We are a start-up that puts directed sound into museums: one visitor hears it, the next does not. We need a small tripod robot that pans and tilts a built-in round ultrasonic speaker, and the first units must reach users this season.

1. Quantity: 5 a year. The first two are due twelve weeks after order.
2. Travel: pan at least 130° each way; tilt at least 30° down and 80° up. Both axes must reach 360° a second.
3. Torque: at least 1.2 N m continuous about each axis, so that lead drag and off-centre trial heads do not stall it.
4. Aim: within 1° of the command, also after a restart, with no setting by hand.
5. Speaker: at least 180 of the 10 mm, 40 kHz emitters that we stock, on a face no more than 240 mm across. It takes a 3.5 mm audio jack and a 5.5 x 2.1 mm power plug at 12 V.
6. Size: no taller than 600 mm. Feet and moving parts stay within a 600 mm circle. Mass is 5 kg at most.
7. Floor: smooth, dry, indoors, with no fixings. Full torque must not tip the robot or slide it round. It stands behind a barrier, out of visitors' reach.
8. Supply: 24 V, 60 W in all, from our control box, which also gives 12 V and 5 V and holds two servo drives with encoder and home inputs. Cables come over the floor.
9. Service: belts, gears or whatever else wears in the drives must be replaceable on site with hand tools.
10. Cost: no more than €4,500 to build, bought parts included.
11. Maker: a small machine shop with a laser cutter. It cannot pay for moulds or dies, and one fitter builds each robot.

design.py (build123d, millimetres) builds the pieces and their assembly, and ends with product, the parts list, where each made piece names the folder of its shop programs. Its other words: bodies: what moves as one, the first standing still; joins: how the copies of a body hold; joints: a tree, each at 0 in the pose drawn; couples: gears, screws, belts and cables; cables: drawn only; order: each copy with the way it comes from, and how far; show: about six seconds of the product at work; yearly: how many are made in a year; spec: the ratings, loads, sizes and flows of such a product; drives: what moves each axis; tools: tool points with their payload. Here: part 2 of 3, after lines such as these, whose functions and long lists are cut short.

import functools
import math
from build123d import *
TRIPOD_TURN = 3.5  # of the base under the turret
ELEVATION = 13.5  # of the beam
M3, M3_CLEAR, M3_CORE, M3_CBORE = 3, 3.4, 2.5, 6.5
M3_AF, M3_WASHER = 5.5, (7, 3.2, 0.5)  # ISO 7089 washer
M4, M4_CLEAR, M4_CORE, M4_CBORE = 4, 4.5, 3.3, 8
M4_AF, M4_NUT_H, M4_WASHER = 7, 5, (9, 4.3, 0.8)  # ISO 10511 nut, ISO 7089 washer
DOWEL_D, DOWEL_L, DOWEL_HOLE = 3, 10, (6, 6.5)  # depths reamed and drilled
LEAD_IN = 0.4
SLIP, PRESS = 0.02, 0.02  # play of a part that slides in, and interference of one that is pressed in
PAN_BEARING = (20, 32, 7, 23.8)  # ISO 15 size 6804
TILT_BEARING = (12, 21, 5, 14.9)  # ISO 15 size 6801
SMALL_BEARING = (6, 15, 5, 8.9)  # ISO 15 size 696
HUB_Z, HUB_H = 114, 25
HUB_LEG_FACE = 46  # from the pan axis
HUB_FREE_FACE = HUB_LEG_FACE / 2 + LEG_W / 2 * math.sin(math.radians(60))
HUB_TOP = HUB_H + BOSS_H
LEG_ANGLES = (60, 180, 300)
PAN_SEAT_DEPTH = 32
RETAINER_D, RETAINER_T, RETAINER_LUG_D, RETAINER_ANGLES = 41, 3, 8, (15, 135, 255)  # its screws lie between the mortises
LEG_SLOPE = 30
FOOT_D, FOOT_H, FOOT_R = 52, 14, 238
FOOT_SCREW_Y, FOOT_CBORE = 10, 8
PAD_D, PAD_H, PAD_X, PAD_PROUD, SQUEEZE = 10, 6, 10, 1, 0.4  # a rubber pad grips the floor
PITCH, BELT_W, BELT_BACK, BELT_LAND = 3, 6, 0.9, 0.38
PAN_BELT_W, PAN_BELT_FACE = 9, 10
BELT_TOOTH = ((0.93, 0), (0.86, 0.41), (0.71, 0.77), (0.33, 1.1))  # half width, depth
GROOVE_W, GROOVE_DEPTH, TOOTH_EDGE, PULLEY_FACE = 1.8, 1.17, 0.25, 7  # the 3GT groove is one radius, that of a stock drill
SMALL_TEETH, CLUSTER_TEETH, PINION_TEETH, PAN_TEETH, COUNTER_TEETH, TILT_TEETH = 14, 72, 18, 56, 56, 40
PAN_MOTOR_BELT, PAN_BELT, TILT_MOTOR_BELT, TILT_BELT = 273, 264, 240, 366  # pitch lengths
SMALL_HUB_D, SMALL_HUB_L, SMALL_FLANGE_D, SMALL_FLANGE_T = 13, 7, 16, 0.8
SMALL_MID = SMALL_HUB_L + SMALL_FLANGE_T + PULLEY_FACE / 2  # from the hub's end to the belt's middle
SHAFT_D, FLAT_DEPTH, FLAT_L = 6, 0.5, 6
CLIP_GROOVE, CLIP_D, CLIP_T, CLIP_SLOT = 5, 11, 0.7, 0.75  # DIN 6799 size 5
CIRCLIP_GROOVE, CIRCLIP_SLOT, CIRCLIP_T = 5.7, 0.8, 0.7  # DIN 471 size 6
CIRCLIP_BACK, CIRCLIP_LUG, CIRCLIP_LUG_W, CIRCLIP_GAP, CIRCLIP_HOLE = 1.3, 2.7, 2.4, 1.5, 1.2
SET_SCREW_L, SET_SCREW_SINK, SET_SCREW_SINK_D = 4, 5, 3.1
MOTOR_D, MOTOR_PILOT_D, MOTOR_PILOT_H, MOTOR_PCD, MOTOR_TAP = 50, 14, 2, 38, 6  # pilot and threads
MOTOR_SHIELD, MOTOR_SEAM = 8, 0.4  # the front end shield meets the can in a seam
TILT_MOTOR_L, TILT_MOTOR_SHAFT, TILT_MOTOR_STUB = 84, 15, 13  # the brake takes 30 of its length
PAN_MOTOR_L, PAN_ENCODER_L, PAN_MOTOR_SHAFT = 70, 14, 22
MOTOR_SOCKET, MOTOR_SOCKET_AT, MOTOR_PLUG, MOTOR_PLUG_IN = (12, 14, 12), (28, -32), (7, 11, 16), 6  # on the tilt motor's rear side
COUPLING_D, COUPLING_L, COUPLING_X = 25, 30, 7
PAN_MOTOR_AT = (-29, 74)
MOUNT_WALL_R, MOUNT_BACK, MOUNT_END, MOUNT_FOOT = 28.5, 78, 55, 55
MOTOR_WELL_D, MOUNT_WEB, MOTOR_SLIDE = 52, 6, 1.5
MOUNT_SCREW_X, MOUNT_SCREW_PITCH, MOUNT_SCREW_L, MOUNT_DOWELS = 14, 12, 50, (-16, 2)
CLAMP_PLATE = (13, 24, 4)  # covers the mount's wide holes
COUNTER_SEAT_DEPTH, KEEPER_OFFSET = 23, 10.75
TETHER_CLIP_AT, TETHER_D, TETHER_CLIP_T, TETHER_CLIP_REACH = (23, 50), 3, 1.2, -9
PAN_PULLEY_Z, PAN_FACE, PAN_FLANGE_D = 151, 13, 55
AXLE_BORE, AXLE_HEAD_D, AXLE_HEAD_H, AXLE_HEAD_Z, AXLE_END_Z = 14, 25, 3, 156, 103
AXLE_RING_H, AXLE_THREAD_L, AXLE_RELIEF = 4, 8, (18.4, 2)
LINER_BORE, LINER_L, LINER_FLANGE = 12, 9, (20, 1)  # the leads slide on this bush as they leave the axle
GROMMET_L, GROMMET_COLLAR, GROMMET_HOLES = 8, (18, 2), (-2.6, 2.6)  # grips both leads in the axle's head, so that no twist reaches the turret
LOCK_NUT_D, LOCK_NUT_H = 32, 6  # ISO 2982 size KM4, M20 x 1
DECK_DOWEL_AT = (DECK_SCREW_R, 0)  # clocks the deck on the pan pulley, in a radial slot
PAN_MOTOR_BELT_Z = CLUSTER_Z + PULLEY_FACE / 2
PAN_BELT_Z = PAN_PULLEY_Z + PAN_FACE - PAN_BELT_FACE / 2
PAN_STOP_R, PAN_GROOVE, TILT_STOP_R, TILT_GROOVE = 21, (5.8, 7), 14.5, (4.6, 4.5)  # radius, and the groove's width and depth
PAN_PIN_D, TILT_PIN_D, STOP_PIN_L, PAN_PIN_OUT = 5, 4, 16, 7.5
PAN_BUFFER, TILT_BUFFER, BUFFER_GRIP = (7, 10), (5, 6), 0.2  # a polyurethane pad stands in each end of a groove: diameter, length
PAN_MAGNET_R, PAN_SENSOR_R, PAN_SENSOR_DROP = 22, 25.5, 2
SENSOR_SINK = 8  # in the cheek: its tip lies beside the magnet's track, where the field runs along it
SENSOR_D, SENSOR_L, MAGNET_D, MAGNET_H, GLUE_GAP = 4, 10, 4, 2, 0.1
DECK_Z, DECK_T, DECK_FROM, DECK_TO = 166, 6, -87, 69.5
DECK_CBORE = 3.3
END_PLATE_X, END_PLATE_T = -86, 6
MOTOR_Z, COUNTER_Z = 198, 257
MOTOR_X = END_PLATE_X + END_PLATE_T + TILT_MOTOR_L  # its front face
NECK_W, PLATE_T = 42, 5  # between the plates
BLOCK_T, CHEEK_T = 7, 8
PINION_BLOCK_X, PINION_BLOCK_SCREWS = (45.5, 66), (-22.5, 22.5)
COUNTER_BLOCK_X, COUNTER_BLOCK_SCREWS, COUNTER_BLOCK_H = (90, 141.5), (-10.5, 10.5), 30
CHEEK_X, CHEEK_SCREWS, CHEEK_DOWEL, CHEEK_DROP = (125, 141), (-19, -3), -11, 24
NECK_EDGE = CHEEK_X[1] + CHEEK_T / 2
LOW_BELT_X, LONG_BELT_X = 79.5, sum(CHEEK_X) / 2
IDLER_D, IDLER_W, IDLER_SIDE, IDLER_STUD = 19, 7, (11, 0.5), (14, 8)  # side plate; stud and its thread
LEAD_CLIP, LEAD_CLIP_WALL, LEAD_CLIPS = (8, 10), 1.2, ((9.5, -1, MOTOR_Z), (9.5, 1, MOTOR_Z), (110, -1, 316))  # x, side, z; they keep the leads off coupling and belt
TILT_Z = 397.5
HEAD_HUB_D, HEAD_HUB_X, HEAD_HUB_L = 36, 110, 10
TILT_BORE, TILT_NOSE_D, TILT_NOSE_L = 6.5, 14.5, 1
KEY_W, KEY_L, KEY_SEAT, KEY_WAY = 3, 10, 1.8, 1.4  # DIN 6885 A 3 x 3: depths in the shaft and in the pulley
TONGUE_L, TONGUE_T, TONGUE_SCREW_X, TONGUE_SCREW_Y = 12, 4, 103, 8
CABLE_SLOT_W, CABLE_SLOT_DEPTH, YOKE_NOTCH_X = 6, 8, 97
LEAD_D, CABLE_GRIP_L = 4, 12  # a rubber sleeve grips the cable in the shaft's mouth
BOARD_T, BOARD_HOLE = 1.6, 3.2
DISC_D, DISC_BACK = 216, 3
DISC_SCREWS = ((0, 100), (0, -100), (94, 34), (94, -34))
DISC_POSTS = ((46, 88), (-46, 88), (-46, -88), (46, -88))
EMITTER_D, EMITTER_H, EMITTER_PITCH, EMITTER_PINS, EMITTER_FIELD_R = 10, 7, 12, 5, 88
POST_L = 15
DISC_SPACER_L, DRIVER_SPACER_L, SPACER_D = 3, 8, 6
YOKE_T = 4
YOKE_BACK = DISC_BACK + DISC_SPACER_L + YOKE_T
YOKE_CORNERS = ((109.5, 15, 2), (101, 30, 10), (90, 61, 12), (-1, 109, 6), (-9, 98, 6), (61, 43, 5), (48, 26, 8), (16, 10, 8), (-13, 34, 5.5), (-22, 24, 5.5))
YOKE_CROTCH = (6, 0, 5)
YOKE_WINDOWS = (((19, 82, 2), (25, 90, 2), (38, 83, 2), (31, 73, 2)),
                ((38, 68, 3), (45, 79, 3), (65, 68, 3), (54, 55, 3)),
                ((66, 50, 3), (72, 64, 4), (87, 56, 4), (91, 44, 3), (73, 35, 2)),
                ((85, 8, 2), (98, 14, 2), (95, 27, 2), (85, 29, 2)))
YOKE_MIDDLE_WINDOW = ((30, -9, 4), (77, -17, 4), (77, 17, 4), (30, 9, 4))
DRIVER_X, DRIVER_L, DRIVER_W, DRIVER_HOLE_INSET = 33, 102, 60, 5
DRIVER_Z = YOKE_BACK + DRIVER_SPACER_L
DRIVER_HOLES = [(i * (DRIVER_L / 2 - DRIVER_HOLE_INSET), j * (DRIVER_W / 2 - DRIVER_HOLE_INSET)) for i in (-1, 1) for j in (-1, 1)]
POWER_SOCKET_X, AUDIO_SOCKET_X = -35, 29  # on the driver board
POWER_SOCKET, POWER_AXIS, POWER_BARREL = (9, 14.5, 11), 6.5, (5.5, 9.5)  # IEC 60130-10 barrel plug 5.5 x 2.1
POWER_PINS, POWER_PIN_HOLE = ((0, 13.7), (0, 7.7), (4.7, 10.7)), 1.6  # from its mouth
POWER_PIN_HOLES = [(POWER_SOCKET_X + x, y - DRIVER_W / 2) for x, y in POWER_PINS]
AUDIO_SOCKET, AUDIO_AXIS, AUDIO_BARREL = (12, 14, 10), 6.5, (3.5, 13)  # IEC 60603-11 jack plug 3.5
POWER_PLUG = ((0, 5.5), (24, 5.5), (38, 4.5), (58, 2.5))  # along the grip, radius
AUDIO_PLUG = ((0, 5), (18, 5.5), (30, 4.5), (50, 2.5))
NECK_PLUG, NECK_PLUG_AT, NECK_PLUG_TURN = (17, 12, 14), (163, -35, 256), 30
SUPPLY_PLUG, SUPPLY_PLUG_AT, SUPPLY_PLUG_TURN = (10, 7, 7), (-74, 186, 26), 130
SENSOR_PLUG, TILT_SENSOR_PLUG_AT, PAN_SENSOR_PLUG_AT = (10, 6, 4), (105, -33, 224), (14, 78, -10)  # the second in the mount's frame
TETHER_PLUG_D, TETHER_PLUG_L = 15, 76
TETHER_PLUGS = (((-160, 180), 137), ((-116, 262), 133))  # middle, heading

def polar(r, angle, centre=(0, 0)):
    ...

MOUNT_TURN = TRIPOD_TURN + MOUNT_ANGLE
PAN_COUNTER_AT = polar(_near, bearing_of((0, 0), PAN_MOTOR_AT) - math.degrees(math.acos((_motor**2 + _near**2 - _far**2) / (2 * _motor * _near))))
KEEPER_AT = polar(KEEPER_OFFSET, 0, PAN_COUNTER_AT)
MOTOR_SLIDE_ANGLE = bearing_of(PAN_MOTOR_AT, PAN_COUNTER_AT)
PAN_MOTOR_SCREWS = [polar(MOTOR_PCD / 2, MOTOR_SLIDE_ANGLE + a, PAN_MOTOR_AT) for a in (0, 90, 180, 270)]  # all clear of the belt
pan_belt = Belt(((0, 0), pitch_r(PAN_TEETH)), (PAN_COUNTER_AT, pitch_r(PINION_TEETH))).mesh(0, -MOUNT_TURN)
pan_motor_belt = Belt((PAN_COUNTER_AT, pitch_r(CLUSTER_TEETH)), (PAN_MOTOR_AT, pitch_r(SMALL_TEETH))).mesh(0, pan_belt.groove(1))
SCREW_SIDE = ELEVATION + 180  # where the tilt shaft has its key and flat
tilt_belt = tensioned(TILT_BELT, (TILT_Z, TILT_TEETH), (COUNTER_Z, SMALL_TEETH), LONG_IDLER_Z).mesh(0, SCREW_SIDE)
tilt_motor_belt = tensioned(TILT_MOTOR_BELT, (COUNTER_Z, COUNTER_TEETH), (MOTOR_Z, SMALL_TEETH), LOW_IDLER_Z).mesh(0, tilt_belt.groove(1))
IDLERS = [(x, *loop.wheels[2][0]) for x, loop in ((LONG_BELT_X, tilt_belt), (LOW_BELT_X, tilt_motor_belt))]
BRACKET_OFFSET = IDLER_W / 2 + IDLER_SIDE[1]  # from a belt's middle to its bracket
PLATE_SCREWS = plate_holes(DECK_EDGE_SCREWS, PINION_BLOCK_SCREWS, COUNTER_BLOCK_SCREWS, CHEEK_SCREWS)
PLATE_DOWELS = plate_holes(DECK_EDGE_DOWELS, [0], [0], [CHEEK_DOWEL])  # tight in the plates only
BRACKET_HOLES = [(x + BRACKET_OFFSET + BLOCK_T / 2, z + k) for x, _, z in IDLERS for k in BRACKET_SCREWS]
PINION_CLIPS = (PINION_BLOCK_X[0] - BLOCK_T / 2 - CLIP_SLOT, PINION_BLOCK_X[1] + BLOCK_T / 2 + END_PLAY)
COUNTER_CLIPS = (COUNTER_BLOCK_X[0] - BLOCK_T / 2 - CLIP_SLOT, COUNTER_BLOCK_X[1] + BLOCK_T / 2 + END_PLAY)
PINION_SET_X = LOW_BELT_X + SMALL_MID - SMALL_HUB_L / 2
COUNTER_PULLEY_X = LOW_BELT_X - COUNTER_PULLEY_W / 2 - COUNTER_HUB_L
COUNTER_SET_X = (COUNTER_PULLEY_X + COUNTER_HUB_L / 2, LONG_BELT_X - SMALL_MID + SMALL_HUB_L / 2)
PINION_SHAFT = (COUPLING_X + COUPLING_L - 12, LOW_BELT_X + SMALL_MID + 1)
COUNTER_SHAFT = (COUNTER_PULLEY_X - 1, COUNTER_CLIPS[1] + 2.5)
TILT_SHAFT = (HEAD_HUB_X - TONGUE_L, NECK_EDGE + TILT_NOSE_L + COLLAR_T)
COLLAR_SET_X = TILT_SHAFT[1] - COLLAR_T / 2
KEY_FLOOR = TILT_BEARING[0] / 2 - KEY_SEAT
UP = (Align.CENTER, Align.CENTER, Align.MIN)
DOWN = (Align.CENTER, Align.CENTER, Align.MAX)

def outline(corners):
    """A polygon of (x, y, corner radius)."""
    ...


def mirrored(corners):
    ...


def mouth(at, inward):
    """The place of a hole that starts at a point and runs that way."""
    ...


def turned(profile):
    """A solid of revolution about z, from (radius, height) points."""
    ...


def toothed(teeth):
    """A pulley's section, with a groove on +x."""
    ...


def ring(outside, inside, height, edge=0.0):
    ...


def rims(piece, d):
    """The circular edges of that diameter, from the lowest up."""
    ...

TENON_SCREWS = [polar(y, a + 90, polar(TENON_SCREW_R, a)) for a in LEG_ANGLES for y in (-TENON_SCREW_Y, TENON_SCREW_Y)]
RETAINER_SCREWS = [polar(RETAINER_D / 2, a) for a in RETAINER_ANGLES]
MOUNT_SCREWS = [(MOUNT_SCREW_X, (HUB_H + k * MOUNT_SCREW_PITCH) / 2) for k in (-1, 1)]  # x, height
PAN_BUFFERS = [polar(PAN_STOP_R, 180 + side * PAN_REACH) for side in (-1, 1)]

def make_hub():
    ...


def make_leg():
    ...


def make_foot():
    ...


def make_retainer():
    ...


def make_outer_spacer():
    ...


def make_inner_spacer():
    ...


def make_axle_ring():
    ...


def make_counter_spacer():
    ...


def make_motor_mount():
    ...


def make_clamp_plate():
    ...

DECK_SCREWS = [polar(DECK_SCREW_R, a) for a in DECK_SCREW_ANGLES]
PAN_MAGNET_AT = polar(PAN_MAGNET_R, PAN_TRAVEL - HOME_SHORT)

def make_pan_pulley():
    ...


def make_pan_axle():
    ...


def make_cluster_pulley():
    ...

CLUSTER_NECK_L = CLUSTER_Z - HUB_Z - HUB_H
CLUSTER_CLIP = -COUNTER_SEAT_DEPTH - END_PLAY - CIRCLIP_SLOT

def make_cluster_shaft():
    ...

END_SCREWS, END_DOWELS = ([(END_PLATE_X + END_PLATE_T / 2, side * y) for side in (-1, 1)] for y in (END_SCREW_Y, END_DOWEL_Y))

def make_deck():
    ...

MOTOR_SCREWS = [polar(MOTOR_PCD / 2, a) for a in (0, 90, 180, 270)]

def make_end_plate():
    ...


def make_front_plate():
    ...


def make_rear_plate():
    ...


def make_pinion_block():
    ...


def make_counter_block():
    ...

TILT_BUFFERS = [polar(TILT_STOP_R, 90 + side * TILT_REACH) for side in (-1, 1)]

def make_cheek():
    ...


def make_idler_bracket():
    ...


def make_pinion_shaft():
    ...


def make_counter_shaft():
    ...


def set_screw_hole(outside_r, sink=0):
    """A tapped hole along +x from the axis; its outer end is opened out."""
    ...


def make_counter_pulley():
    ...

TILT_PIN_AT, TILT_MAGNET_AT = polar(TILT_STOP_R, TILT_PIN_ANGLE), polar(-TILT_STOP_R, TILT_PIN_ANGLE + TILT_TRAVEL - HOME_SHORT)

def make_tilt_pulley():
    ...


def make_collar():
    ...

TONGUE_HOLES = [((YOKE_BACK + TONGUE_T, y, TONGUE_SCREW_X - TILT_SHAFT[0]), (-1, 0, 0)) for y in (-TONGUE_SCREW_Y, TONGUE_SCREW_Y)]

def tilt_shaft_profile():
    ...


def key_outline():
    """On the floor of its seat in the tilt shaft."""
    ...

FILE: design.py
def make_tilt_shaft():
    """Hollow for the head's cable, which leaves by a slot through the forked tongue that carries the yoke."""
    with BuildPart() as shaft:
        add(turned(tilt_shaft_profile()))
        Hole(TILT_BORE / 2)
        chamfer(rims(shaft, TILT_BORE)[-1], LEAD_IN)
        with Locations((YOKE_BACK - HEAD_HUB_D / 2, 0), (YOKE_BACK + TONGUE_T + HEAD_HUB_D / 2, 0)):
            Box(HEAD_HUB_D, HEAD_HUB_D, TONGUE_L, align=UP, mode=Mode.SUBTRACT)
        Box(HEAD_HUB_D, CABLE_SLOT_W, TONGUE_L + CABLE_SLOT_DEPTH, align=(Align.MIN, Align.CENTER, Align.MIN), mode=Mode.SUBTRACT)
        with Locations(*[mouth(*hole) for hole in TONGUE_HOLES]):
            Hole(M3_CLEAR / 2, TONGUE_T + 1)
        extrude(key_outline(), KEY_W, dir=(1, 0, 0), mode=Mode.SUBTRACT)
        with Locations((TILT_BEARING[0] / 2, 0, COLLAR_SET_X - TILT_SHAFT[0])):
            Box(2 * FLAT_DEPTH, TILT_BEARING[0], FLAT_L, mode=Mode.SUBTRACT)
    return shaft.part


# ================================================================ Head
DRIVER_SCREWS = [(DRIVER_X + x, y) for x, y in DRIVER_HOLES]
TONGUE_SCREWS = [(TONGUE_SCREW_X, y) for y in (-TONGUE_SCREW_Y, TONGUE_SCREW_Y)]
YOKE_TAPS = [*DISC_SCREWS, *DRIVER_SCREWS, *TONGUE_SCREWS]


def yoke_outline():
    with BuildSketch() as sketch:
        add(outline((*YOKE_CORNERS, YOKE_CROTCH, *mirrored(YOKE_CORNERS))))
        for window in (*YOKE_WINDOWS, *map(mirrored, YOKE_WINDOWS), YOKE_MIDDLE_WINDOW):
            add(outline(window), mode=Mode.SUBTRACT)
        SlotCenterPoint((HEAD_HUB_X, 0), (YOKE_NOTCH_X, 0), CABLE_SLOT_W, mode=Mode.SUBTRACT)  # lets the head's lead rise gently
    return sketch.sketch


def make_yoke():
    with BuildPart() as yoke:
        extrude(yoke_outline(), YOKE_T)
        with Locations(*YOKE_TAPS):
            Hole(M3 / 2)
    return yoke.part


# A honeycomb in columns along y; the emitters stand on the far face
EMITTERS = [at for i in range(-9, 10) for j in range(-12, 13) if math.hypot(*(at := polar(i * EMITTER_PITCH, 30, (0, j * EMITTER_PITCH)))) <= EMITTER_FIELD_R]


def make_array_board():
    """The emitters stand on its top, which faces forward."""
    with BuildPart() as board:
        Cylinder(DISC_D / 2, BOARD_T, align=UP)
        with Locations(*DISC_SCREWS, *DISC_POSTS):
            Hole(BOARD_HOLE / 2)
    return board.part


def make_driver_board():
    with BuildPart() as board:
        Box(DRIVER_L, DRIVER_W, BOARD_T, align=UP)
        with Locations(*DRIVER_HOLES):
            Hole(BOARD_HOLE / 2)
        with Locations(*POWER_PIN_HOLES):
            Hole(POWER_PIN_HOLE / 2)
    return board.part


# ================================================================ Bought parts
SCREW_HEADS = {("ISO7380", 3): (5.7, 1.65, 2), ("ISO4762", 3): (5.5, 3, 2.5), ("ISO4762", 4): (7, 4, 3)}  # across, high, key


def make_screw(standard, d, length):
    across, high, key = SCREW_HEADS[standard, d]
    with BuildPart() as screw:
        with BuildSketch(Plane.XZ):
            with BuildLine():
                Polyline((0.3 * across, high), (0, high), (0, -length), (0.38 * d, -length), (d / 2, 0.12 * d - length), (d / 2, 0), (across / 2, 0), (across / 2, 0.25))
                if standard == "ISO7380":
                    RadiusArc((across / 2, 0.25), (0.3 * across, high), -0.45 * across)
                else:
                    Polyline((across / 2, 0.25), (across / 2, 0.9 * high), (0.45 * across, high), (0.3 * across, high))
            make_face()
        revolve(axis=Axis.Z)
        with BuildSketch(Plane.XY.offset(high)):
            RegularPolygon(key / 2, 6, major_radius=False)
        extrude(amount=-0.6 * high, mode=Mode.SUBTRACT)
    return screw.part


def make_set_screw():
    with BuildPart() as screw:
        Cylinder(M3 / 2, SET_SCREW_L, align=DOWN)
        chamfer(screw.edges().sort_by(Axis.Z)[0], 0.36)
        with BuildSketch():
            RegularPolygon(0.75, 6, major_radius=False)
        extrude(amount=-1.5, mode=Mode.SUBTRACT)
    return screw.part


def make_pin(d, length, edge=0.3):
    with BuildPart() as pin:
        Cylinder(d / 2, length, align=UP)
        chamfer(pin.edges().filter_by(GeomType.CIRCLE), edge)
    return pin.part


def make_inner_ring(bearing):
    return ring(bearing[3], bearing[0], bearing[2], 0.2)


def make_outer_ring(bearing):
    """With its shields, which stand a little back from the faces."""
    bore, outside, width, inner = bearing
    with BuildPart() as outer:
        add(ring(outside, inner + 0.2, width))
        chamfer(rims(outer, outside), 0.2)
        with Locations((0, 0, 0), (0, 0, width)):
            Cylinder((outside - (inner - bore)) / 2, 0.6, mode=Mode.SUBTRACT)
    return outer.part


def make_clip():
    with BuildPart() as clip:
        with BuildSketch():
            Circle(CLIP_D / 2)
            Circle(CLIP_GROOVE / 2, mode=Mode.SUBTRACT)
            Polygon((0, -0.42 * CLIP_GROOVE), (CLIP_D, -0.5 * CLIP_GROOVE), (CLIP_D, 0.5 * CLIP_GROOVE), (0, 0.42 * CLIP_GROOVE), align=None, mode=Mode.SUBTRACT)
        extrude(amount=CLIP_T)
    return clip.part


def make_circlip():
    inner, lug = CIRCLIP_GROOVE / 2, (CIRCLIP_GAP + CIRCLIP_LUG_W) / 2
    with BuildPart() as clip:
        with BuildSketch():
            with Locations((0, 0.2 * CIRCLIP_BACK)):
                Circle(inner + 0.8 * CIRCLIP_BACK)
            with Locations((-lug, -0.6 * inner), (lug, -0.6 * inner)):
                Rectangle(CIRCLIP_LUG_W, inner + CIRCLIP_LUG, align=(Align.CENTER, Align.MAX))
            Circle(inner + CIRCLIP_LUG, mode=Mode.INTERSECT)
            Circle(inner, mode=Mode.SUBTRACT)
            Rectangle(CIRCLIP_GAP, inner + CIRCLIP_LUG, align=(Align.CENTER, Align.MAX), mode=Mode.SUBTRACT)
            with Locations(*[(x, -math.sqrt((inner + CIRCLIP_LUG - CIRCLIP_HOLE) ** 2 - lug**2)) for x in (-lug, lug)]):
                Circle(CIRCLIP_HOLE / 2, mode=Mode.SUBTRACT)
        extrude(amount=CIRCLIP_T)
    return clip.part


def make_key():
    with BuildPart() as key:
        with BuildSketch():
            SlotOverall(KEY_L, KEY_W)
        extrude(amount=KEY_W)
    return key.part


def make_axle_liner():
    """Its flange lies under z = 0."""
    (flange_d, flange), r = LINER_FLANGE, (AXLE_BORE + PRESS) / 2
    with BuildPart() as liner:
        add(turned(((flange_d / 2, -flange), (flange_d / 2, 0), (r, 0), (r, LINER_L - flange - LEAD_IN), (r - LEAD_IN, LINER_L - flange))))
        Hole(LINER_BORE / 2)
        fillet(rims(liner, LINER_BORE)[0], flange)
    return liner.part


def make_axle_grommet():
    """Its collar lies over z = 0."""
    (collar_d, collar), r = GROMMET_COLLAR, (AXLE_BORE + SQUEEZE) / 2
    with BuildPart() as grommet:
        add(turned(((r - LEAD_IN, -GROMMET_L), (r, LEAD_IN - GROMMET_L), (r, 0), (collar_d / 2, 0), (collar_d / 2, collar))))
        with Locations(*[(0, y) for y in GROMMET_HOLES]):
            Hole(LEAD_D / 2)
    return grommet.part


def make_lock_nut():
    with BuildPart() as nut:
        add(ring(LOCK_NUT_D, PAN_BEARING[0], LOCK_NUT_H))
        chamfer(rims(nut, LOCK_NUT_D), 0.8)
        with PolarLocations(LOCK_NUT_D / 2, 4, 45):
            Box(4, 4, LOCK_NUT_H, align=UP, mode=Mode.SUBTRACT)
    return nut.part


def make_small_pulley():
    with BuildPart() as pulley:
        Cylinder(SMALL_HUB_D / 2, SMALL_HUB_L, align=UP)
        with Locations((0, 0, SMALL_HUB_L), (0, 0, SMALL_MID + PULLEY_FACE / 2)):
            Cylinder(SMALL_FLANGE_D / 2, SMALL_FLANGE_T, align=UP)
        with BuildSketch(Plane.XY.offset(SMALL_MID)):
            add(toothed(SMALL_TEETH))
        extrude(amount=PULLEY_FACE / 2, both=True)
        Hole(SHAFT_D / 2)
        with Locations((0, 0, SMALL_HUB_L / 2)):
            add(set_screw_hole(SMALL_HUB_D / 2), mode=Mode.SUBTRACT)
    return pulley.part


def make_belt(belt, width=BELT_W):
    tooth = [(-u, depth) for u, depth in BELT_TOOTH] + list(BELT_TOOTH[::-1])
    inside = [belt.point(belt.phase + k * PITCH, -BELT_LAND - depth, u) for k in range(round(belt.length / PITCH)) for u, depth in tooth]
    with BuildPart() as loop:
        with BuildLine() as back:
            for start, wrap, run in zip(belt.starts, belt.wraps, belt.runs):
                ThreePointArc(*[belt.point(start + k * wrap / 2, BELT_BACK) for k in range(3)])
                Line(belt.point(start + wrap, BELT_BACK), belt.point(start + wrap + run, BELT_BACK))
        extrude(Face(back.wire(), [Wire.make_polygon(inside)]), width, dir=(0, 0, 1))
    return loop.part


def make_motor(length, rear_boss=0):
    """The front face is z = 0. With a rear boss it is held by its rear face."""
    with BuildPart() as motor:
        Cylinder(MOTOR_D / 2, length, align=DOWN)
        chamfer(motor.edges().filter_by(GeomType.CIRCLE), 0.5)
        with Locations((0, 0, -MOTOR_SHIELD)):
            add(ring(MOTOR_D + 1, MOTOR_D - 2 * MOTOR_SEAM, MOTOR_SEAM), mode=Mode.SUBTRACT)
        Cylinder(MOTOR_PILOT_D / 2, MOTOR_PILOT_H, align=UP)
        if rear_boss:
            with Locations((0, 0, -length)):
                Cylinder(MOTOR_PILOT_D / 2, rear_boss, align=DOWN)
        Hole(SHAFT_D / 2 + 0.03)
        with Locations(*[(*p, -length + MOTOR_TAP if rear_boss else 0) for p in MOTOR_SCREWS]):
            Cylinder(M3 / 2, MOTOR_TAP, align=DOWN, mode=Mode.SUBTRACT)
    return motor.part


MOTOR_PLUG_AT = (MOTOR_D / 2 + 1 + MOTOR_PLUG[0] / 2, 0, MOTOR_SOCKET_AT[1] + MOTOR_SOCKET[2] / 2 - MOTOR_PLUG_IN + MOTOR_PLUG[2] / 2)


def make_tilt_motor():
    with BuildPart() as motor:
        add(make_motor(TILT_MOTOR_L, END_PLATE_T + MOTOR_PILOT_H))
        with Locations((MOTOR_SOCKET_AT[0], 0, MOTOR_SOCKET_AT[1])):
            Box(*MOTOR_SOCKET)
        with Locations(MOTOR_PLUG_AT):
            Box(MOTOR_PLUG[0] - PRESS, MOTOR_PLUG[1] - PRESS, MOTOR_PLUG[2], mode=Mode.SUBTRACT)
    return motor.part


def make_motor_shaft(inside, out, flat=0):
    with BuildPart() as shaft:
        with Locations((0, 0, -inside)):
            add(make_pin(SHAFT_D - SLIP, inside + out))
        if flat:
            with Locations((SHAFT_D / 2, 0, out)):
                Box(2 * FLAT_DEPTH, SHAFT_D, flat, align=DOWN, mode=Mode.SUBTRACT)
    return shaft.part


def make_encoder_cap():
    with BuildPart() as cap:
        Cylinder(MOTOR_D / 2, PAN_ENCODER_L, align=DOWN)
        fillet(cap.edges().sort_by(Axis.Z)[0], 2)
    return cap.part


def make_coupling():
    with BuildPart() as coupling:
        add(ring(COUPLING_D, SHAFT_D - SLIP, COUPLING_L, 0.4))
        with Locations(*[(0, 0, COUPLING_L / 2 + 2 * k - 0.3) for k in range(-2, 3)]):
            add(ring(COUPLING_D + 1, COUPLING_D - 5, 0.6), mode=Mode.SUBTRACT)
        for z in (4, COUPLING_L - 4):  # the heads of its two clamp screws
            with Locations(mouth((7.5, 5, z), (0, -1, 0))):
                Cylinder(2.8, COUPLING_D, align=UP, mode=Mode.SUBTRACT)
                Cylinder(2.5, 2.5, align=UP)
    return coupling.part


IDLER_RACE_D = 8


def make_idler_stud():
    """z = 0 bears on the bracket."""
    (side_d, side), r = IDLER_SIDE, IDLER_RACE_D / 2
    head = -IDLER_W - 2 * side
    with BuildPart() as stud:
        add(turned(((side_d / 2, head), (side_d / 2, head + side - 0.05), (r, head + side - 0.05), (r, 0.05 - side), (side_d / 2, 0.05 - side), (side_d / 2, 0),
                    (M4 / 2, 0), (M4 / 2, IDLER_STUD[0]))))
        with BuildSketch(Plane.XY.offset(IDLER_STUD[0])):
            RegularPolygon(1, 6, major_radius=False)
        extrude(amount=-2, mode=Mode.SUBTRACT)
    return stud.part


def make_idler_roller():
    return ring(IDLER_D, IDLER_RACE_D + 0.06, IDLER_W, 0.2)


def make_hexagon(across, height, d):
    """A nut or pillar, tapped right through."""
    with BuildPart() as hexagon:
        with BuildSketch():
            RegularPolygon(across / 2, 6, major_radius=False)
            Circle(d / 2, mode=Mode.SUBTRACT)
        extrude(amount=height)
    return hexagon.part


def make_lead_clip():
    """Sticks on y = 0, with its lead along z."""
    with BuildPart() as clip:
        with BuildSketch():
            Rectangle(LEAD_CLIP[0], LEAD_CLIP_WALL, align=(Align.CENTER, Align.MIN))
            with Locations((0, LEAD_CLIP_WALL + LEAD_D / 2)):
                Circle(LEAD_D / 2 + LEAD_CLIP_WALL - 0.2)
                Circle(LEAD_D / 2, mode=Mode.SUBTRACT)
        extrude(amount=LEAD_CLIP[1] / 2, both=True)
    return clip.part


def make_tether_clip():
    """A P-clip, with its screw at the origin and the lead along y."""
    with BuildPart() as clip:
        with BuildSketch(Plane.XZ):
            with Locations((TETHER_CLIP_REACH, TETHER_D / 2 + TETHER_CLIP_T)):
                Circle(TETHER_D / 2 + TETHER_CLIP_T)
            with Locations((TETHER_CLIP_REACH, 0)):
                Rectangle(5 - TETHER_CLIP_REACH, 2 * TETHER_CLIP_T, align=Align.MIN)
            with Locations((TETHER_CLIP_REACH, TETHER_D / 2 + TETHER_CLIP_T)):
                Circle(TETHER_D / 2, mode=Mode.SUBTRACT)
        extrude(amount=5, both=True)
        Hole(2.2)
    return clip.part


def make_socket(size, axis, barrel, pins=()):
    """Stands on z = 0, with its mouth at y = 0; the plug enters from -y."""
    with BuildPart() as socket:
        Box(*size, align=(Align.CENTER, Align.MIN, Align.MIN))
        chamfer(socket.edges().filter_by(Axis.Y).group_by(Axis.Z)[-1], 1)
        with Locations(mouth((0, 0, axis), (0, 1, 0))):
            Cylinder(barrel[0] / 2, barrel[1], align=DOWN, mode=Mode.SUBTRACT)
        for x, y in pins:
            with Locations((x, y, 1)):
                Cylinder(0.6, BOARD_T + 2.5, align=DOWN)
    return socket.part


def make_plug(grip, barrel):
    return turned(((barrel[0] / 2 - 0.3, -barrel[1]), (barrel[0] / 2, 0.3 - barrel[1]), (barrel[0] / 2, 0), *[(r, z) for z, r in grip]))


def make_inline_plug(size):
    with BuildPart() as plug:
        Box(*size)
        chamfer(plug.edges(), 0.8)
    return plug.part


def make_tether_plug():
    r, end = TETHER_PLUG_D / 2, TETHER_PLUG_L / 2
    half = ((r - 0.8, 1), (r, 1.5), (r, 10), (r - 1, 11), (r - 1, end - 14), (r - 3, end))
    return turned((*[(a, -z) for a, z in half[::-1]], *half))


# ================================================================ Places
BASE = Pos(0, 0, HUB_Z) * Rot(0, 0, TRIPOD_TURN)
MOUNT = Pos(0, 0, HUB_Z) * Rot(0, 0, MOUNT_TURN)
LEGS = [Rot(0, 0, TRIPOD_TURN + a) for a in LEG_ANGLES]
HEAD = Pos(0, 0, TILT_Z) * Rot(90 + ELEVATION, 0, 0)
DRIVER = HEAD * Pos(DRIVER_X, 0, DRIVER_Z)
FLIP = Rot(180, 0, 0)
CLUSTER = MOUNT * Pos(*PAN_COUNTER_AT, HUB_H)
PAN_MOTOR = MOUNT * Pos(*PAN_MOTOR_AT, HUB_H - MOUNT_WEB)
PAN_PINION = MOUNT * Pos(*PAN_MOTOR_AT, PAN_MOTOR_BELT_Z - SMALL_MID - HUB_Z) * Rot(0, 0, pan_motor_belt.groove(1))
PINION_TURN, COUNTER_TURN = tilt_motor_belt.groove(1), tilt_belt.groove(1)
TETHER_CLIP = MOUNT * Pos(*TETHER_CLIP_AT) * FLIP


def across(x, z, turn=0, y=0):
    """A place in the neck whose z runs along x."""
    return Pos(x, y, z) * Location(Plane.YZ) * Rot(0, 0, turn)


def outward(pair, z, thickness, depth):
    """The places of two cross blocks (or what lies that deep in them) whose seats open away from each other."""
    return [across(x, z) * Rot(0, turn, 0) * Pos(0, 0, thickness / 2 - depth) for x, turn in zip(pair, (180, 0))]


def through_plate(holes, side, proud=0):
    return [mouth((x, side * (NECK_W / 2 + PLATE_T + proud), z), (0, -side, 0)) for x, z in holes]


def on_flat(axis, height=SHAFT_D / 2 - FLAT_DEPTH):
    """A set screw whose tip bears on the flat or key at +x."""
    return axis * Pos(height + SET_SCREW_L, 0, 0) * Rot(0, 90, 0)


TILT_PULLEY = across(LONG_BELT_X - PULLEY_FACE / 2, TILT_Z, SCREW_SIDE)
TILT_SENSOR_AT = (CHEEK_X[0], 0, TILT_Z - CHEEK_DROP + SENSOR_SINK - SENSOR_L)
SMALL_BEARINGS = [CLUSTER * Pos(0, 0, -COUNTER_SEAT_DEPTH), CLUSTER * Pos(0, 0, -SMALL_BEARING[2]),
                  *outward(PINION_BLOCK_X, MOTOR_Z, BLOCK_T, SMALL_BEARING[2]), *outward(COUNTER_BLOCK_X, COUNTER_Z, BLOCK_T, SMALL_BEARING[2])]
PAN_BEARINGS = [BASE * Pos(0, 0, PAN_SEAT_DEPTH - PAN_BEARING[2]), BASE]
TILT_BEARINGS = outward(CHEEK_X, TILT_Z, CHEEK_T, TILT_BEARING[2])
CHEEKS = outward(CHEEK_X, TILT_Z, CHEEK_T, CHEEK_T)
CLIPS = [across(x + k * (CLIP_SLOT - CLIP_T), z, -90) for pair, z in ((PINION_CLIPS, MOTOR_Z), (COUNTER_CLIPS, COUNTER_Z)) for x, k in zip(pair, (1, 0))]
SET_SCREWS = [on_flat(PAN_PINION * Pos(0, 0, SMALL_HUB_L / 2)), on_flat(across(PINION_SET_X, MOTOR_Z, PINION_TURN)),
              *[on_flat(across(x, COUNTER_Z, COUNTER_TURN)) for x in COUNTER_SET_X],
              on_flat(across(LONG_BELT_X, TILT_Z, SCREW_SIDE), KEY_FLOOR + KEY_W), on_flat(across(COLLAR_SET_X, TILT_Z, SCREW_SIDE), TILT_BEARING[0] / 2 - FLAT_DEPTH)]
KEY = across(LONG_BELT_X, TILT_Z, SCREW_SIDE) * Pos(KEY_FLOOR, 0, 0) * Rot(0, 90, 0)
STUDS = [across(x + BRACKET_OFFSET, z, y=y) for x, y, z in IDLERS]
TILT_MOTOR = across(MOTOR_X, MOTOR_Z)
PAN_SENSOR = BASE * Pos(PAN_SENSOR_R, 0, HUB_TOP - PAN_SENSOR_DROP - SENSOR_L)
SENSOR_PLUGS = [MOUNT * Pos(*PAN_SENSOR_PLUG_AT) * Rot(-30, 0, 90), Pos(*TILT_SENSOR_PLUG_AT) * Rot(0, -30, 0)]
POWER_MOUTH, AUDIO_MOUTH = (DRIVER * Pos(x, -DRIVER_W / 2, BOARD_T) for x in (POWER_SOCKET_X, AUDIO_SOCKET_X))

if __name__ == "__main__":
    hub, leg, foot, retainer, mount = make_hub(), make_leg(), make_foot(), make_retainer(), make_motor_mount()
    pinion_block, counter_block, cheek, small_pulley = make_pinion_block(), make_counter_block(), make_cheek(), make_small_pulley()
    button = {length: make_screw("ISO7380", 3, length) for length in (6, 8, 10, 14)}
    cap_m3, cap_m4 = make_screw("ISO4762", 3, 10), {length: make_screw("ISO4762", 4, length) for length in (10, 12, 20, MOUNT_SCREW_L)}
    dowel, set_screw, clip, post, tether_plug = make_pin(DOWEL_D, DOWEL_L), make_set_screw(), make_clip(), make_hexagon(M3_AF, POST_L, M3), make_tether_plug()
    magnet, sensor, lead_clip, pad = make_pin(MAGNET_D, MAGNET_H, 0.2), make_pin(SENSOR_D, SENSOR_L, 0.2), make_lead_clip(), make_pin(PAD_D, PAD_H, 0.5)
    pan_buffer, tilt_buffer, washer, sensor_plug = make_pin(*PAN_BUFFER), make_pin(*TILT_BUFFER), ring(*M3_WASHER), make_inline_plug(SENSOR_PLUG)
    bracket, stud, roller, idler_washer, idler_nut = make_idler_bracket(), make_idler_stud(), make_idler_roller(), ring(*M4_WASHER), make_hexagon(M4_AF, M4_NUT_H, M4)
    inner = {size: make_inner_ring(size) for size in (PAN_BEARING, TILT_BEARING, SMALL_BEARING)}
    outer = {size: make_outer_ring(size) for size in inner}
    disc_spacer, driver_spacer = ring(SPACER_D, BOARD_HOLE, DISC_SPACER_L), ring(SPACER_D, BOARD_HOLE, DRIVER_SPACER_L)

    assembly = Compound(children=[
        BASE * hub,  # Hub-1
        *[place * Pos(HUB_LEG_FACE, 0, HUB_Z + HUB_H) * Rot(90, 0, -LEG_SLOPE) * leg for place in LEGS],  # Leg
        *[place * Pos(FOOT_R, 0, PAD_PROUD) * foot for place in LEGS],  # Foot
        *[place * Pos(FOOT_R + PAD_X, 0, 0) * pad for place in LEGS],  # Foot pad
        *[BASE * Pos(*p) * FLIP * cap_m4[20] for p in TENON_SCREWS],  # Leg screw
        *[place * Pos(FOOT_R, y, PAD_PROUD + FOOT_CBORE) * FLIP * cap_m4[12] for place in LEGS for y in (-FOOT_SCREW_Y, FOOT_SCREW_Y)],  # Foot screw
        *[place * outer[PAN_BEARING] for place in PAN_BEARINGS],  # Pan bearing outer ring
        *[place * inner[PAN_BEARING] for place in PAN_BEARINGS],  # Pan bearing inner ring
        BASE * Pos(0, 0, PAN_BEARING[2]) * make_outer_spacer(),  # Outer spacer-1
        BASE * Pos(0, 0, PAN_BEARING[2]) * make_inner_spacer(),  # Inner spacer-1
        BASE * Pos(0, 0, -RETAINER_T) * retainer,  # Bearing retainer-1
        *[BASE * Pos(*p, -RETAINER_T) * FLIP * button[10] for p in RETAINER_SCREWS],  # Retainer screw
        PAN_SENSOR * sensor,  # Home switch-1
        *[BASE * Pos(*p, HUB_TOP - PAN_BUFFER[1]) * pan_buffer for p in PAN_BUFFERS],  # Pan stop buffer
        MOUNT * mount,  # Motor mount-1
        MOUNT * Pos(MOUNT_SCREW_X, MOUNT_BACK, HUB_H / 2) * Rot(-90, 0, 0) * make_clamp_plate(),  # Clamp plate-1
        *[MOUNT * mouth((x, MOUNT_BACK + CLAMP_PLATE[2], z), (0, -1, 0)) * cap_m4[MOUNT_SCREW_L] for x, z in MOUNT_SCREWS],  # Mount screw
        *[MOUNT * mouth((x, HUB_FREE_FACE - DOWEL_L / 2, HUB_H / 2), (0, -1, 0)) * dowel for x in MOUNT_DOWELS],  # Mount dowel
        TETHER_CLIP * make_tether_clip(),  # Tether clip-1
        TETHER_CLIP * Pos(0, 0, 2 * TETHER_CLIP_T) * cap_m4[10],  # Tether clip screw-1
        PAN_MOTOR * Rot(0, 0, MOTOR_SLIDE_ANGLE) * make_motor(PAN_MOTOR_L),  # Pan motor-1
        PAN_MOTOR * Pos(0, 0, -PAN_MOTOR_L) * make_encoder_cap(),  # Pan encoder-1
        PAN_MOTOR * Rot(0, 0, pan_motor_belt.groove(1)) * make_motor_shaft(PAN_MOTOR_L - 1, PAN_MOTOR_SHAFT, 17),  # Pan motor shaft-1
        *[MOUNT * Pos(*p, HUB_H) * button[10] for p in PAN_MOTOR_SCREWS],  # Pan motor screw
        PAN_PINION * small_pulley,  # Pan motor pulley-1
        *[place * outer[SMALL_BEARING] for place in SMALL_BEARINGS],  # Small bearing outer ring
        *[place * inner[SMALL_BEARING] for place in SMALL_BEARINGS],  # Small bearing inner ring
        CLUSTER * Pos(0, 0, SMALL_BEARING[2] - COUNTER_SEAT_DEPTH) * make_counter_spacer(),  # Counter spacer-1
        MOUNT * Pos(*KEEPER_AT, HUB_H) * ring(9, BOARD_HOLE, 0.8),  # Keeper washer-1
        MOUNT * Pos(*KEEPER_AT, HUB_H + 0.8) * button[6],  # Keeper screw-1
        CLUSTER * make_cluster_shaft(),  # Cluster shaft-1
        CLUSTER * Pos(0, 0, CLUSTER_NECK_L) * Rot(0, 0, pan_belt.groove(1)) * make_cluster_pulley(),  # Cluster pulley-1
        CLUSTER * Pos(0, 0, CLUSTER_CLIP + CIRCLIP_SLOT - CIRCLIP_T) * make_circlip(),  # Shaft circlip-1
        *[place * clip for place in CLIPS],  # E-clip
        *[place * set_screw for place in SET_SCREWS],  # Set screw
        MOUNT * Pos(0, 0, PAN_MOTOR_BELT_Z - BELT_W / 2 - HUB_Z) * make_belt(pan_motor_belt),  # Pan motor belt-1
        MOUNT * Pos(0, 0, PAN_BELT_Z - PAN_BELT_W / 2 - HUB_Z) * make_belt(pan_belt, PAN_BELT_W),  # Pan belt-1
        Pos(0, 0, PAN_PULLEY_Z) * make_pan_pulley(),  # Pan pulley-1
        Pos(-PAN_STOP_R, 0, PAN_PULLEY_Z - PAN_PIN_OUT) * make_pin(PAN_PIN_D, STOP_PIN_L),  # Pan stop pin-1

        Pos(*PAN_MAGNET_AT, PAN_PULLEY_Z) * magnet,  # Home magnet-1
        Pos(0, 0, AXLE_END_Z) * make_pan_axle(),  # Pan axle-1
        Pos(0, 0, AXLE_END_Z) * make_axle_liner(),  # Axle liner-1
        Pos(0, 0, AXLE_HEAD_Z + AXLE_HEAD_H) * make_axle_grommet(),  # Axle grommet-1
        Pos(0, 0, HUB_Z - AXLE_RING_H) * make_axle_ring(),  # Axle ring-1
        Pos(0, 0, HUB_Z - AXLE_RING_H - LOCK_NUT_H) * make_lock_nut(),  # Lock nut-1
        Pos(0, 0, DECK_Z) * make_deck(),  # Deck-1
        *[Pos(*p, DECK_Z + DECK_T - DECK_CBORE) * cap_m3 for p in DECK_SCREWS],  # Deck screw
        *[Pos(*p, z - DOWEL_L / 2) * dowel for p, z in ((DECK_DOWEL_AT, DECK_Z), *[(at, DECK_Z + DECK_T) for at in END_DOWELS])],  # Deck dowel
        across(END_PLATE_X, MOTOR_Z) * make_end_plate(),  # End plate-1
        *[Pos(*p, DECK_Z + DECK_CBORE) * FLIP * cap_m3 for p in END_SCREWS],  # End plate screw
        TILT_MOTOR * make_tilt_motor(),  # Tilt motor-1
        TILT_MOTOR * Pos(*MOTOR_PLUG_AT) * make_inline_plug(MOTOR_PLUG),  # Motor plug-1
        TILT_MOTOR * make_motor_shaft(TILT_MOTOR_L + TILT_MOTOR_STUB, TILT_MOTOR_SHAFT),  # Tilt motor shaft-1
        *[across(END_PLATE_X, MOTOR_Z) * Pos(*p) * FLIP * button[10] for p in MOTOR_SCREWS],  # Tilt motor screw
        across(COUPLING_X, MOTOR_Z) * make_coupling(),  # Coupling-1
        Pos(0, -NECK_W / 2, 0) * Rot(90, 0, 0) * make_front_plate(),  # Front plate-1
        Pos(0, NECK_W / 2 + PLATE_T, 0) * Rot(90, 0, 0) * make_rear_plate(),  # Rear plate-1
        *[place * button[10] for place in through_plate(PLATE_SCREWS, -1)],  # Front screw
        *[place * button[10] for place in through_plate(PLATE_SCREWS + BRACKET_HOLES, 1)],  # Rear screw
        *[place * dowel for side in (-1, 1) for place in through_plate(PLATE_DOWELS, side, -DOWEL_L)],  # Neck dowel
        *[place * pinion_block for place in outward(PINION_BLOCK_X, MOTOR_Z, BLOCK_T, BLOCK_T)],  # Pinion block
        *[place * counter_block for place in outward(COUNTER_BLOCK_X, COUNTER_Z, BLOCK_T, BLOCK_T)],  # Counter block
        *[place * cheek for place in CHEEKS],  # Cheek
        *[place * Pos(*p) * tilt_buffer for place in CHEEKS for p in TILT_BUFFERS],  # Tilt stop buffer
        across(PINION_SHAFT[0], MOTOR_Z, PINION_TURN) * make_pinion_shaft(),  # Pinion shaft-1
        across(LOW_BELT_X + SMALL_MID, MOTOR_Z, PINION_TURN) * FLIP * small_pulley,  # Small pulley-1
        across(COUNTER_SHAFT[0], COUNTER_Z, COUNTER_TURN) * make_counter_shaft(),  # Counter shaft-1
        across(COUNTER_PULLEY_X, COUNTER_Z, COUNTER_TURN) * make_counter_pulley(),  # Counter pulley-1
        across(LONG_BELT_X - SMALL_MID, COUNTER_Z, COUNTER_TURN) * small_pulley,  # Small pulley-2
        across(LOW_BELT_X - BELT_W / 2, 0) * make_belt(tilt_motor_belt),  # Tilt motor belt-1
        across(LONG_BELT_X - BELT_W / 2, 0) * make_belt(tilt_belt),  # Tilt belt-1
        *[across(x + BRACKET_OFFSET, z) * bracket for x, _, z in IDLERS],  # Idler bracket
        *[place * stud for place in STUDS],  # Idler stud
        *[place * Pos(0, 0, -IDLER_SIDE[1] - IDLER_W) * roller for place in STUDS],  # Idler roller
        *[place * Pos(0, 0, BLOCK_T) * idler_washer for place in STUDS],  # Idler washer
        *[place * Pos(0, 0, BLOCK_T + M4_WASHER[2]) * idler_nut for place in STUDS],  # Idler nut
        *[Pos(x, side * NECK_W / 2, z) * Rot(0, 0, 90 + 90 * side) * lead_clip for x, side, z in LEAD_CLIPS],  # Lead clip
        Pos(*TILT_SENSOR_AT) * sensor,  # Home switch-2
        *[place * outer[TILT_BEARING] for place in TILT_BEARINGS],  # Tilt bearing outer ring
        *[place * inner[TILT_BEARING] for place in TILT_BEARINGS],  # Tilt bearing inner ring
        across(TILT_SHAFT[0], TILT_Z, SCREW_SIDE) * make_tilt_shaft(),  # Tilt shaft-1
        TILT_PULLEY * make_tilt_pulley(),  # Tilt pulley-1
        KEY * make_key(),  # Tilt key-1
        TILT_PULLEY * Pos(*TILT_PIN_AT, (PULLEY_FACE - STOP_PIN_L) / 2) * make_pin(TILT_PIN_D, STOP_PIN_L),  # Tilt stop pin-1
        TILT_PULLEY * Pos(*TILT_MAGNET_AT) * magnet,  # Home magnet-2
        across(NECK_EDGE + TILT_NOSE_L, TILT_Z, SCREW_SIDE) * make_collar(),  # Collar-1
        across(TILT_SHAFT[1] - CABLE_GRIP_L - LEAD_IN, TILT_Z) * ring(TILT_BORE + SQUEEZE, LEAD_D, CABLE_GRIP_L, 0.3),  # Cable sleeve-1
        HEAD * Pos(0, 0, YOKE_BACK - YOKE_T) * make_yoke(),  # Yoke-1
        *[HEAD * Pos(*p, YOKE_BACK + TONGUE_T) * button[8] for p in TONGUE_SCREWS],  # Yoke screw
        HEAD * Pos(0, 0, DISC_BACK) * FLIP * make_array_board(),  # Array board-1
        *[HEAD * Pos(*p, DISC_BACK) * disc_spacer for p in DISC_SCREWS],  # Array spacer
        *[HEAD * Pos(*p, DISC_BACK - BOARD_T) * FLIP * button[8] for p in DISC_SCREWS],  # Array screw
        *[HEAD * Pos(*p, DISC_BACK - BOARD_T) * FLIP * post for p in DISC_POSTS],  # Guard post
        *[HEAD * Pos(*p, DISC_BACK) * button[6] for p in DISC_POSTS],  # Post screw
        DRIVER * make_driver_board(),  # Driver board-1
        *[HEAD * Pos(*p, YOKE_BACK) * driver_spacer for p in DRIVER_SCREWS],  # Driver spacer
        *[DRIVER * Pos(*p, BOARD_T) * washer for p in DRIVER_HOLES],  # Driver washer
        *[DRIVER * Pos(*p, BOARD_T + M3_WASHER[2]) * button[14] for p in DRIVER_HOLES],  # Driver screw
        POWER_MOUTH * make_socket(POWER_SOCKET, POWER_AXIS, POWER_BARREL, POWER_PINS),  # Power socket-1
        AUDIO_MOUTH * make_socket(AUDIO_SOCKET, AUDIO_AXIS, AUDIO_BARREL),  # Audio socket-1
        POWER_MOUTH * Pos(0, 0, POWER_AXIS) * Rot(90, 0, 0) * make_plug(POWER_PLUG, POWER_BARREL),  # Power plug-1
        AUDIO_MOUTH * Pos(0, 0, AUDIO_AXIS) * Rot(90, 0, 0) * make_plug(AUDIO_PLUG, AUDIO_BARREL),  # Audio plug-1
        Pos(*NECK_PLUG_AT) * Rot(0, NECK_PLUG_TURN, 0) * make_inline_plug(NECK_PLUG),  # Neck plug-1
        Pos(*SUPPLY_PLUG_AT) * Rot(0, 0, SUPPLY_PLUG_TURN) * make_inline_plug(SUPPLY_PLUG),  # Supply plug-1
        *[place * sensor_plug for place in SENSOR_PLUGS],  # Sensor plug
        *[Pos(*at, TETHER_PLUG_D / 2) * Rot(0, 0, heading) * Rot(0, 90, 0) * tether_plug for at, heading in TETHER_PLUGS],  # Tether plug
    ])


# ================================================================ Product
def made(folder, finish="aluminium", material="aluminium 6061-T6", **more):
    return {"folder": folder, "material": material, "finish": finish, **more}


def bought(name, finish, material, grams, **more):
    return {"bought": name, "finish": finish, "material": material, "grams": grams, **more}


def screw(name, finish="stainless steel"):
    return {"bought": name, "finish": finish}


def thread(start, end, d=M3, pitch=0.5, male=False):
    return {"male": male, "d": d, "pitch": pitch, "from": list(start), "to": list(end)}


def belt(length, width=BELT_W):
    return bought(f"timing belt 3GT, 3 mm pitch, {width} wide, endless, {length} long, {length // PITCH} teeth", "black rubber", "rubber", round(length * width * 0.0022, 1), flexible=True)


def copies(name, *numbers):
    return [f"{name}-{n}" for n in numbers]


def first(name, count):
    return copies(name, *range(1, count + 1))


def spot(place, *point):
    return list((place * Pos(*point)).position)


def way(place, *direction):
    return list(Vector(spot(place, *direction)) - place.position)


def cable(d, finish, *legs):
    """legs: (body, points), in turn. At each point the cable heads from the one before to the one after."""
    marks = [(body, Vector(*p)) for body, points in legs for p in points]
    steps = [(b - a).normalized() for (_, a), (_, b) in zip(marks, marks[1:])]
    headings = [(a + b).normalized() for a, b in zip(steps[:1] + steps, steps + steps[-1:])]
    return {"d": d, "finish": finish, "through": [[body, list(p), list(h)] for (body, p), h in zip(marks, headings)]}


def on(place, *points):
    return [spot(place, *p) for p in points]


def put(names, direction=None, travel=40, **more):
    step = {"put": [names] if isinstance(names, str) else list(names), **more}
    return {**step, "from": list(direction), "travel": travel} if direction else step


def rings(kind, number):
    return [f"{kind} bearing outer ring-{number}", f"{kind} bearing inner ring-{number}"]


PAN_SERVO = "brushless servo motor 50 x 84, 24 V, 3 A, 0.2 N m, 3000 rpm, with 1000 line encoder"
TILT_SERVO = "brushless servo motor 50 x 84, 24 V, 2.5 A, 0.15 N m, 3000 rpm, double shaft, with built-in 1000 line encoder, spring-applied brake (0.18 N m, 24 V, 5 W) and keyed socket"
IDLER = "plain belt idler, roller 19 x 7 on a ball bearing, stud M4 with hexagon socket"
SMALL_PULLEY = "timing pulley 3GT, 14 teeth, 6 mm belt, bore 6"
SMALL_THREAD = [thread((SHAFT_D / 2, 0, SMALL_HUB_L / 2), (SMALL_HUB_D / 2, 0, SMALL_HUB_L / 2))]
STRONG = "aluminium 7075-T6"
GREEN, BLUE, RED, BLACK = "#1f7a34 anodised aluminium", "#3c7fd6 plastic", "#d23540 plastic", "black rubber"
ABOVE, BELOW, LEFT, RIGHT, FRONT, REAR = (0, 0, 1), (0, 0, -1), (-1, 0, 0), (1, 0, 0), (0, -1, 0), (0, 1, 0)
FACE, BACK, MOUNT_OUT = way(HEAD, 0, 0, -1), way(HEAD, 0, 0, 1), way(MOUNT, 0, 1, 0)
PLUG_Z = DRIVER_Z + BOARD_T + POWER_AXIS
CLIP_MIDDLE = (TETHER_CLIP_AT[0] + TETHER_CLIP_REACH, TETHER_CLIP_AT[1], -TETHER_D / 2 - TETHER_CLIP_T)


def set_screw_step(number):
    return put(f"Set screw-{number}", way(SET_SCREWS[number - 1], 0, 0, 1), 20)


def block_group(name, number, kind, bearing, seat_side, more=()):
    steps = [put(f"{name}-{number}"), put(rings(kind, bearing), seat_side, 15), *more]
    return {"group": f"{name} {number}".lower(), "steps": steps}


def up_the_axle(number, tail):
    """The two legs of a lead that hangs loose under the pan axle, and is gripped only in the axle's head."""
    y, top = GROMMET_HOLES[number], AXLE_HEAD_Z + AXLE_HEAD_H
    return ("frame", [*tail, (0, y, AXLE_END_Z - 1), (0, y, HUB_Z)]), ("turret", [(0, y, top - GROMMET_L - 2), (0, y, top - GROMMET_L / 2), (0, y, top + 1)])


def sensor_plug_end(number, side):
    return spot(SENSOR_PLUGS[number], side * SENSOR_PLUG[0] / 2, 0, 0)


def plug_end(number, side):
    at, heading = TETHER_PLUGS[number]
    return [(*polar(side * reach, heading, at), z) for reach, z in ((TETHER_PLUG_L / 2, TETHER_PLUG_D / 2), (TETHER_PLUG_L / 2 + 12, TETHER_PLUG_D / 2))]


def clipped(number):
    """The way of a lead through one of the clips on the plates."""
    x, side, z = LEAD_CLIPS[number]
    return [(x, side * (NECK_W / 2 - LEAD_CLIP_WALL - LEAD_D / 2), z + k * (LEAD_CLIP[1] / 2 + 1)) for k in (-1, 0, 1)]


def twisted(points, side):
    """One wire of a loosely twisted pair along the floor."""
    return [(x + side * 3 * (-1) ** k, y + side * 3 * (-1) ** k, z + side * 1.2 * (k % 2)) for k, (x, y, z) in enumerate(points)]


BREAKOUT = (*polar(-SUPPLY_PLUG[0] / 2, SUPPLY_PLUG_TURN, SUPPLY_PLUG_AT), SUPPLY_PLUG_AT[2])
SUPPLY_IN = (*polar(SUPPLY_PLUG[0] / 2, SUPPLY_PLUG_TURN, SUPPLY_PLUG_AT), SUPPLY_PLUG_AT[2])
HEAD_TAIL = [BREAKOUT, (-54, 135, 39), (-34, 85, 56), (-19, 36, 75), (-6.5, 9, 84), (-1.7, 0.5, 91)]
SLACK_LOOP = [(-62, 206, 3), (-28, 170, 2), (-10, 120, 2), (-16, 66, 2), (-48, 34, 2), (-90, 34, 2), (-116, 62, 2), (-120, 108, 2), (-106, 152, 2), (-88, 192, 2),
              (-60, 224, 9), (-22, 222, 12), (-4, 176, 24), (-6, 105, 52), (-3, 45, 76), (-0.5, 13, 87), (0, 5.5, 93)]
SENSOR_BRANCH = (8, 8.5, 176)
PAIR_TAPE = [(-329, 424, 8), (-310, 414, 8)]
FLOOR_PAIR = [(-281, 402, 8), (-246, 396, 8), (-218, 370, 8), (-184, 355, 8), (-145, 333, 8), (-117, 303, 8), (-85, 285, 8), (-58, 268, 8), (-62, 232, 14), (-84, 204, 24)]

product = {
    "name": "Tripod pan and tilt robot that points an ultrasonic speaker",
    "yearly": 5,
    "pieces": {
        "Hub": made("hub"), "Leg": made("leg"), "Foot": made("foot", "#2c8a4b plastic", "acetal (POM)"),
        "Motor mount": made("motor_mount"), "Clamp plate": made("clamp_plate"), "Bearing retainer": made("retainer"),
        "Outer spacer": made("outer_spacer"), "Inner spacer": made("inner_spacer"), "Axle ring": made("axle_ring"), "Counter spacer": made("counter_spacer"),
        "Pan pulley": made("pan_pulley", "black anodised aluminium"), "Cluster pulley": made("cluster_pulley", GREEN, STRONG),
        "Pan axle": made("pan_axle", "stainless steel", "stainless steel 303", threads=[thread((0, 0, 0), (0, 0, AXLE_THREAD_L), PAN_BEARING[0], 1, male=True)]),
        "Cluster shaft": made("cluster_shaft", "stainless steel", "stainless steel 303"),
        "Deck": made("deck"), "End plate": made("end_plate"), "Front plate": made("front_plate"), "Rear plate": made("rear_plate"),
        "Pinion block": made("pinion_block"), "Counter block": made("counter_block"), "Cheek": made("cheek"), "Idler bracket": made("idler_bracket"),
        "Pinion shaft": made("pinion_shaft", "stainless steel", "stainless steel 303"), "Counter shaft": made("counter_shaft", "stainless steel", "stainless steel 303"),
        "Counter pulley": made("counter_pulley", GREEN), "Tilt pulley": made("tilt_pulley", material=STRONG), "Collar": made("collar", GREEN),
        "Tilt shaft": made("tilt_shaft", material=STRONG), "Yoke": made("yoke", material=STRONG),
        "Array board": made("array_board", "#1e9150 plastic", "FR4"), "Driver board": made("driver_board", "#1e9150 plastic", "FR4"),
        "Pan motor": bought(PAN_SERVO, "polished steel", "steel", 560, threads=[thread((*p, 0), (*p, -MOTOR_TAP)) for p in MOTOR_SCREWS]),
        "Pan encoder": bought(PAN_SERVO, "#e6e0c8 plastic", "PBT", 25), "Pan motor shaft": bought(PAN_SERVO, "steel", "steel", 20),
        "Tilt motor": bought(TILT_SERVO, "polished steel", "steel", 560, threads=[thread((*p, -TILT_MOTOR_L), (*p, MOTOR_TAP - TILT_MOTOR_L)) for p in MOTOR_SCREWS]),
        "Tilt motor shaft": bought(TILT_SERVO, "steel", "steel", 25),
        "Coupling": bought("beam coupling 25 x 30, bores 6 and 6, with two clamp screws", "aluminium", "aluminium 7075", 30),
        "Pan motor pulley": bought(SMALL_PULLEY, GREEN, "aluminium 6061", 4, threads=SMALL_THREAD),
        "Small pulley": bought(SMALL_PULLEY, "aluminium", "aluminium 6061", 4, threads=SMALL_THREAD),
        "Pan motor belt": belt(PAN_MOTOR_BELT), "Pan belt": belt(PAN_BELT, PAN_BELT_W), "Tilt motor belt": belt(TILT_MOTOR_BELT), "Tilt belt": belt(TILT_BELT),
        "Idler stud": bought(IDLER, "steel", "steel", 4.7, threads=[thread((0, 0, IDLER_STUD[0]), (0, 0, IDLER_STUD[0] - IDLER_STUD[1]), M4, 0.7, male=True)]),
        "Idler roller": bought(IDLER, "steel", "steel", 9),
        **{f"{kind} bearing {part} ring": {"bought": f"BEARING {size}"} for kind, size in (("Pan", 6804), ("Tilt", 6801), ("Small", 696)) for part in ("outer", "inner")},
        "Lock nut": bought("bearing lock nut KM4, M20 x 1, self-locking", "steel", "steel", 19, threads=[thread((0, 0, 0), (0, 0, LOCK_NUT_H), PAN_BEARING[0], 1)]),
        "E-clip": {"bought": "DIN6799 5"}, "Set screw": screw("ISO4026 M3x4", "black steel"),
        "Shaft circlip": bought("shaft circlip DIN 471 6 x 0.7, groove 5.7 x 0.8", "blackened spring steel", "spring steel", 0.14, flexible=True),
        "Tilt key": bought("parallel key DIN6885 A 3 x 3 x 10, steel C45", "steel", "steel C45", 0.66),
        **{name: {"bought": "ISO2338 3x10"} for name in ("Mount dowel", "Deck dowel", "Neck dowel")},
        "Pan stop pin": bought("hardened dowel pin 5 m6 x 16, steel, ISO 8734", "ground steel", "hardened steel, 60 HRC", 2.45),
        "Tilt stop pin": bought("hardened dowel pin 4 m6 x 16, steel, ISO 8734", "ground steel", "hardened steel, 60 HRC", 1.57),
        "Pan stop buffer": bought("polyurethane buffer 7 x 10, 90 Shore A", BLACK, "TPU", 0.46),
        "Tilt stop buffer": bought("polyurethane buffer 5 x 6, 90 Shore A", BLACK, "TPU", 0.14),
        "Axle liner": bought("push-in nylon cable bush for a 14 mm hole, bore 12, 9 long, with rounded mouth", "black plastic", "pa6", 0.77),
        "Axle grommet": bought("slit rubber strain relief grommet for two 4 mm cables in a 14 mm hole", BLACK, "rubber", 1.8),
        "Foot pad": bought("push-in rubber bumper 10 x 6", BLACK, "rubber", 0.55),
        "Lead clip": bought("self-adhesive nylon cable clip for 4 mm, base 8 x 10", "black plastic", "pa6", 0.25),
        "Cable sleeve": bought("rubber strain relief sleeve for a 4 mm cable in a 6.5 mm hole, 12 long", BLACK, "rubber", 0.4),
        "Home switch": bought("Hall sensor switch 4 x 10, 5 V, 3 mT, open collector, with lead", "black plastic", "PBT", 0.5), "Home magnet": {"bought": "MAGNET 4x2"},
        "Leg screw": screw("ISO4762 M4x20"), "Foot screw": screw("ISO4762 M4x12"), "Mount screw": screw("ISO4762 M4x50"), "Tether clip screw": screw("ISO4762 M4x10"),
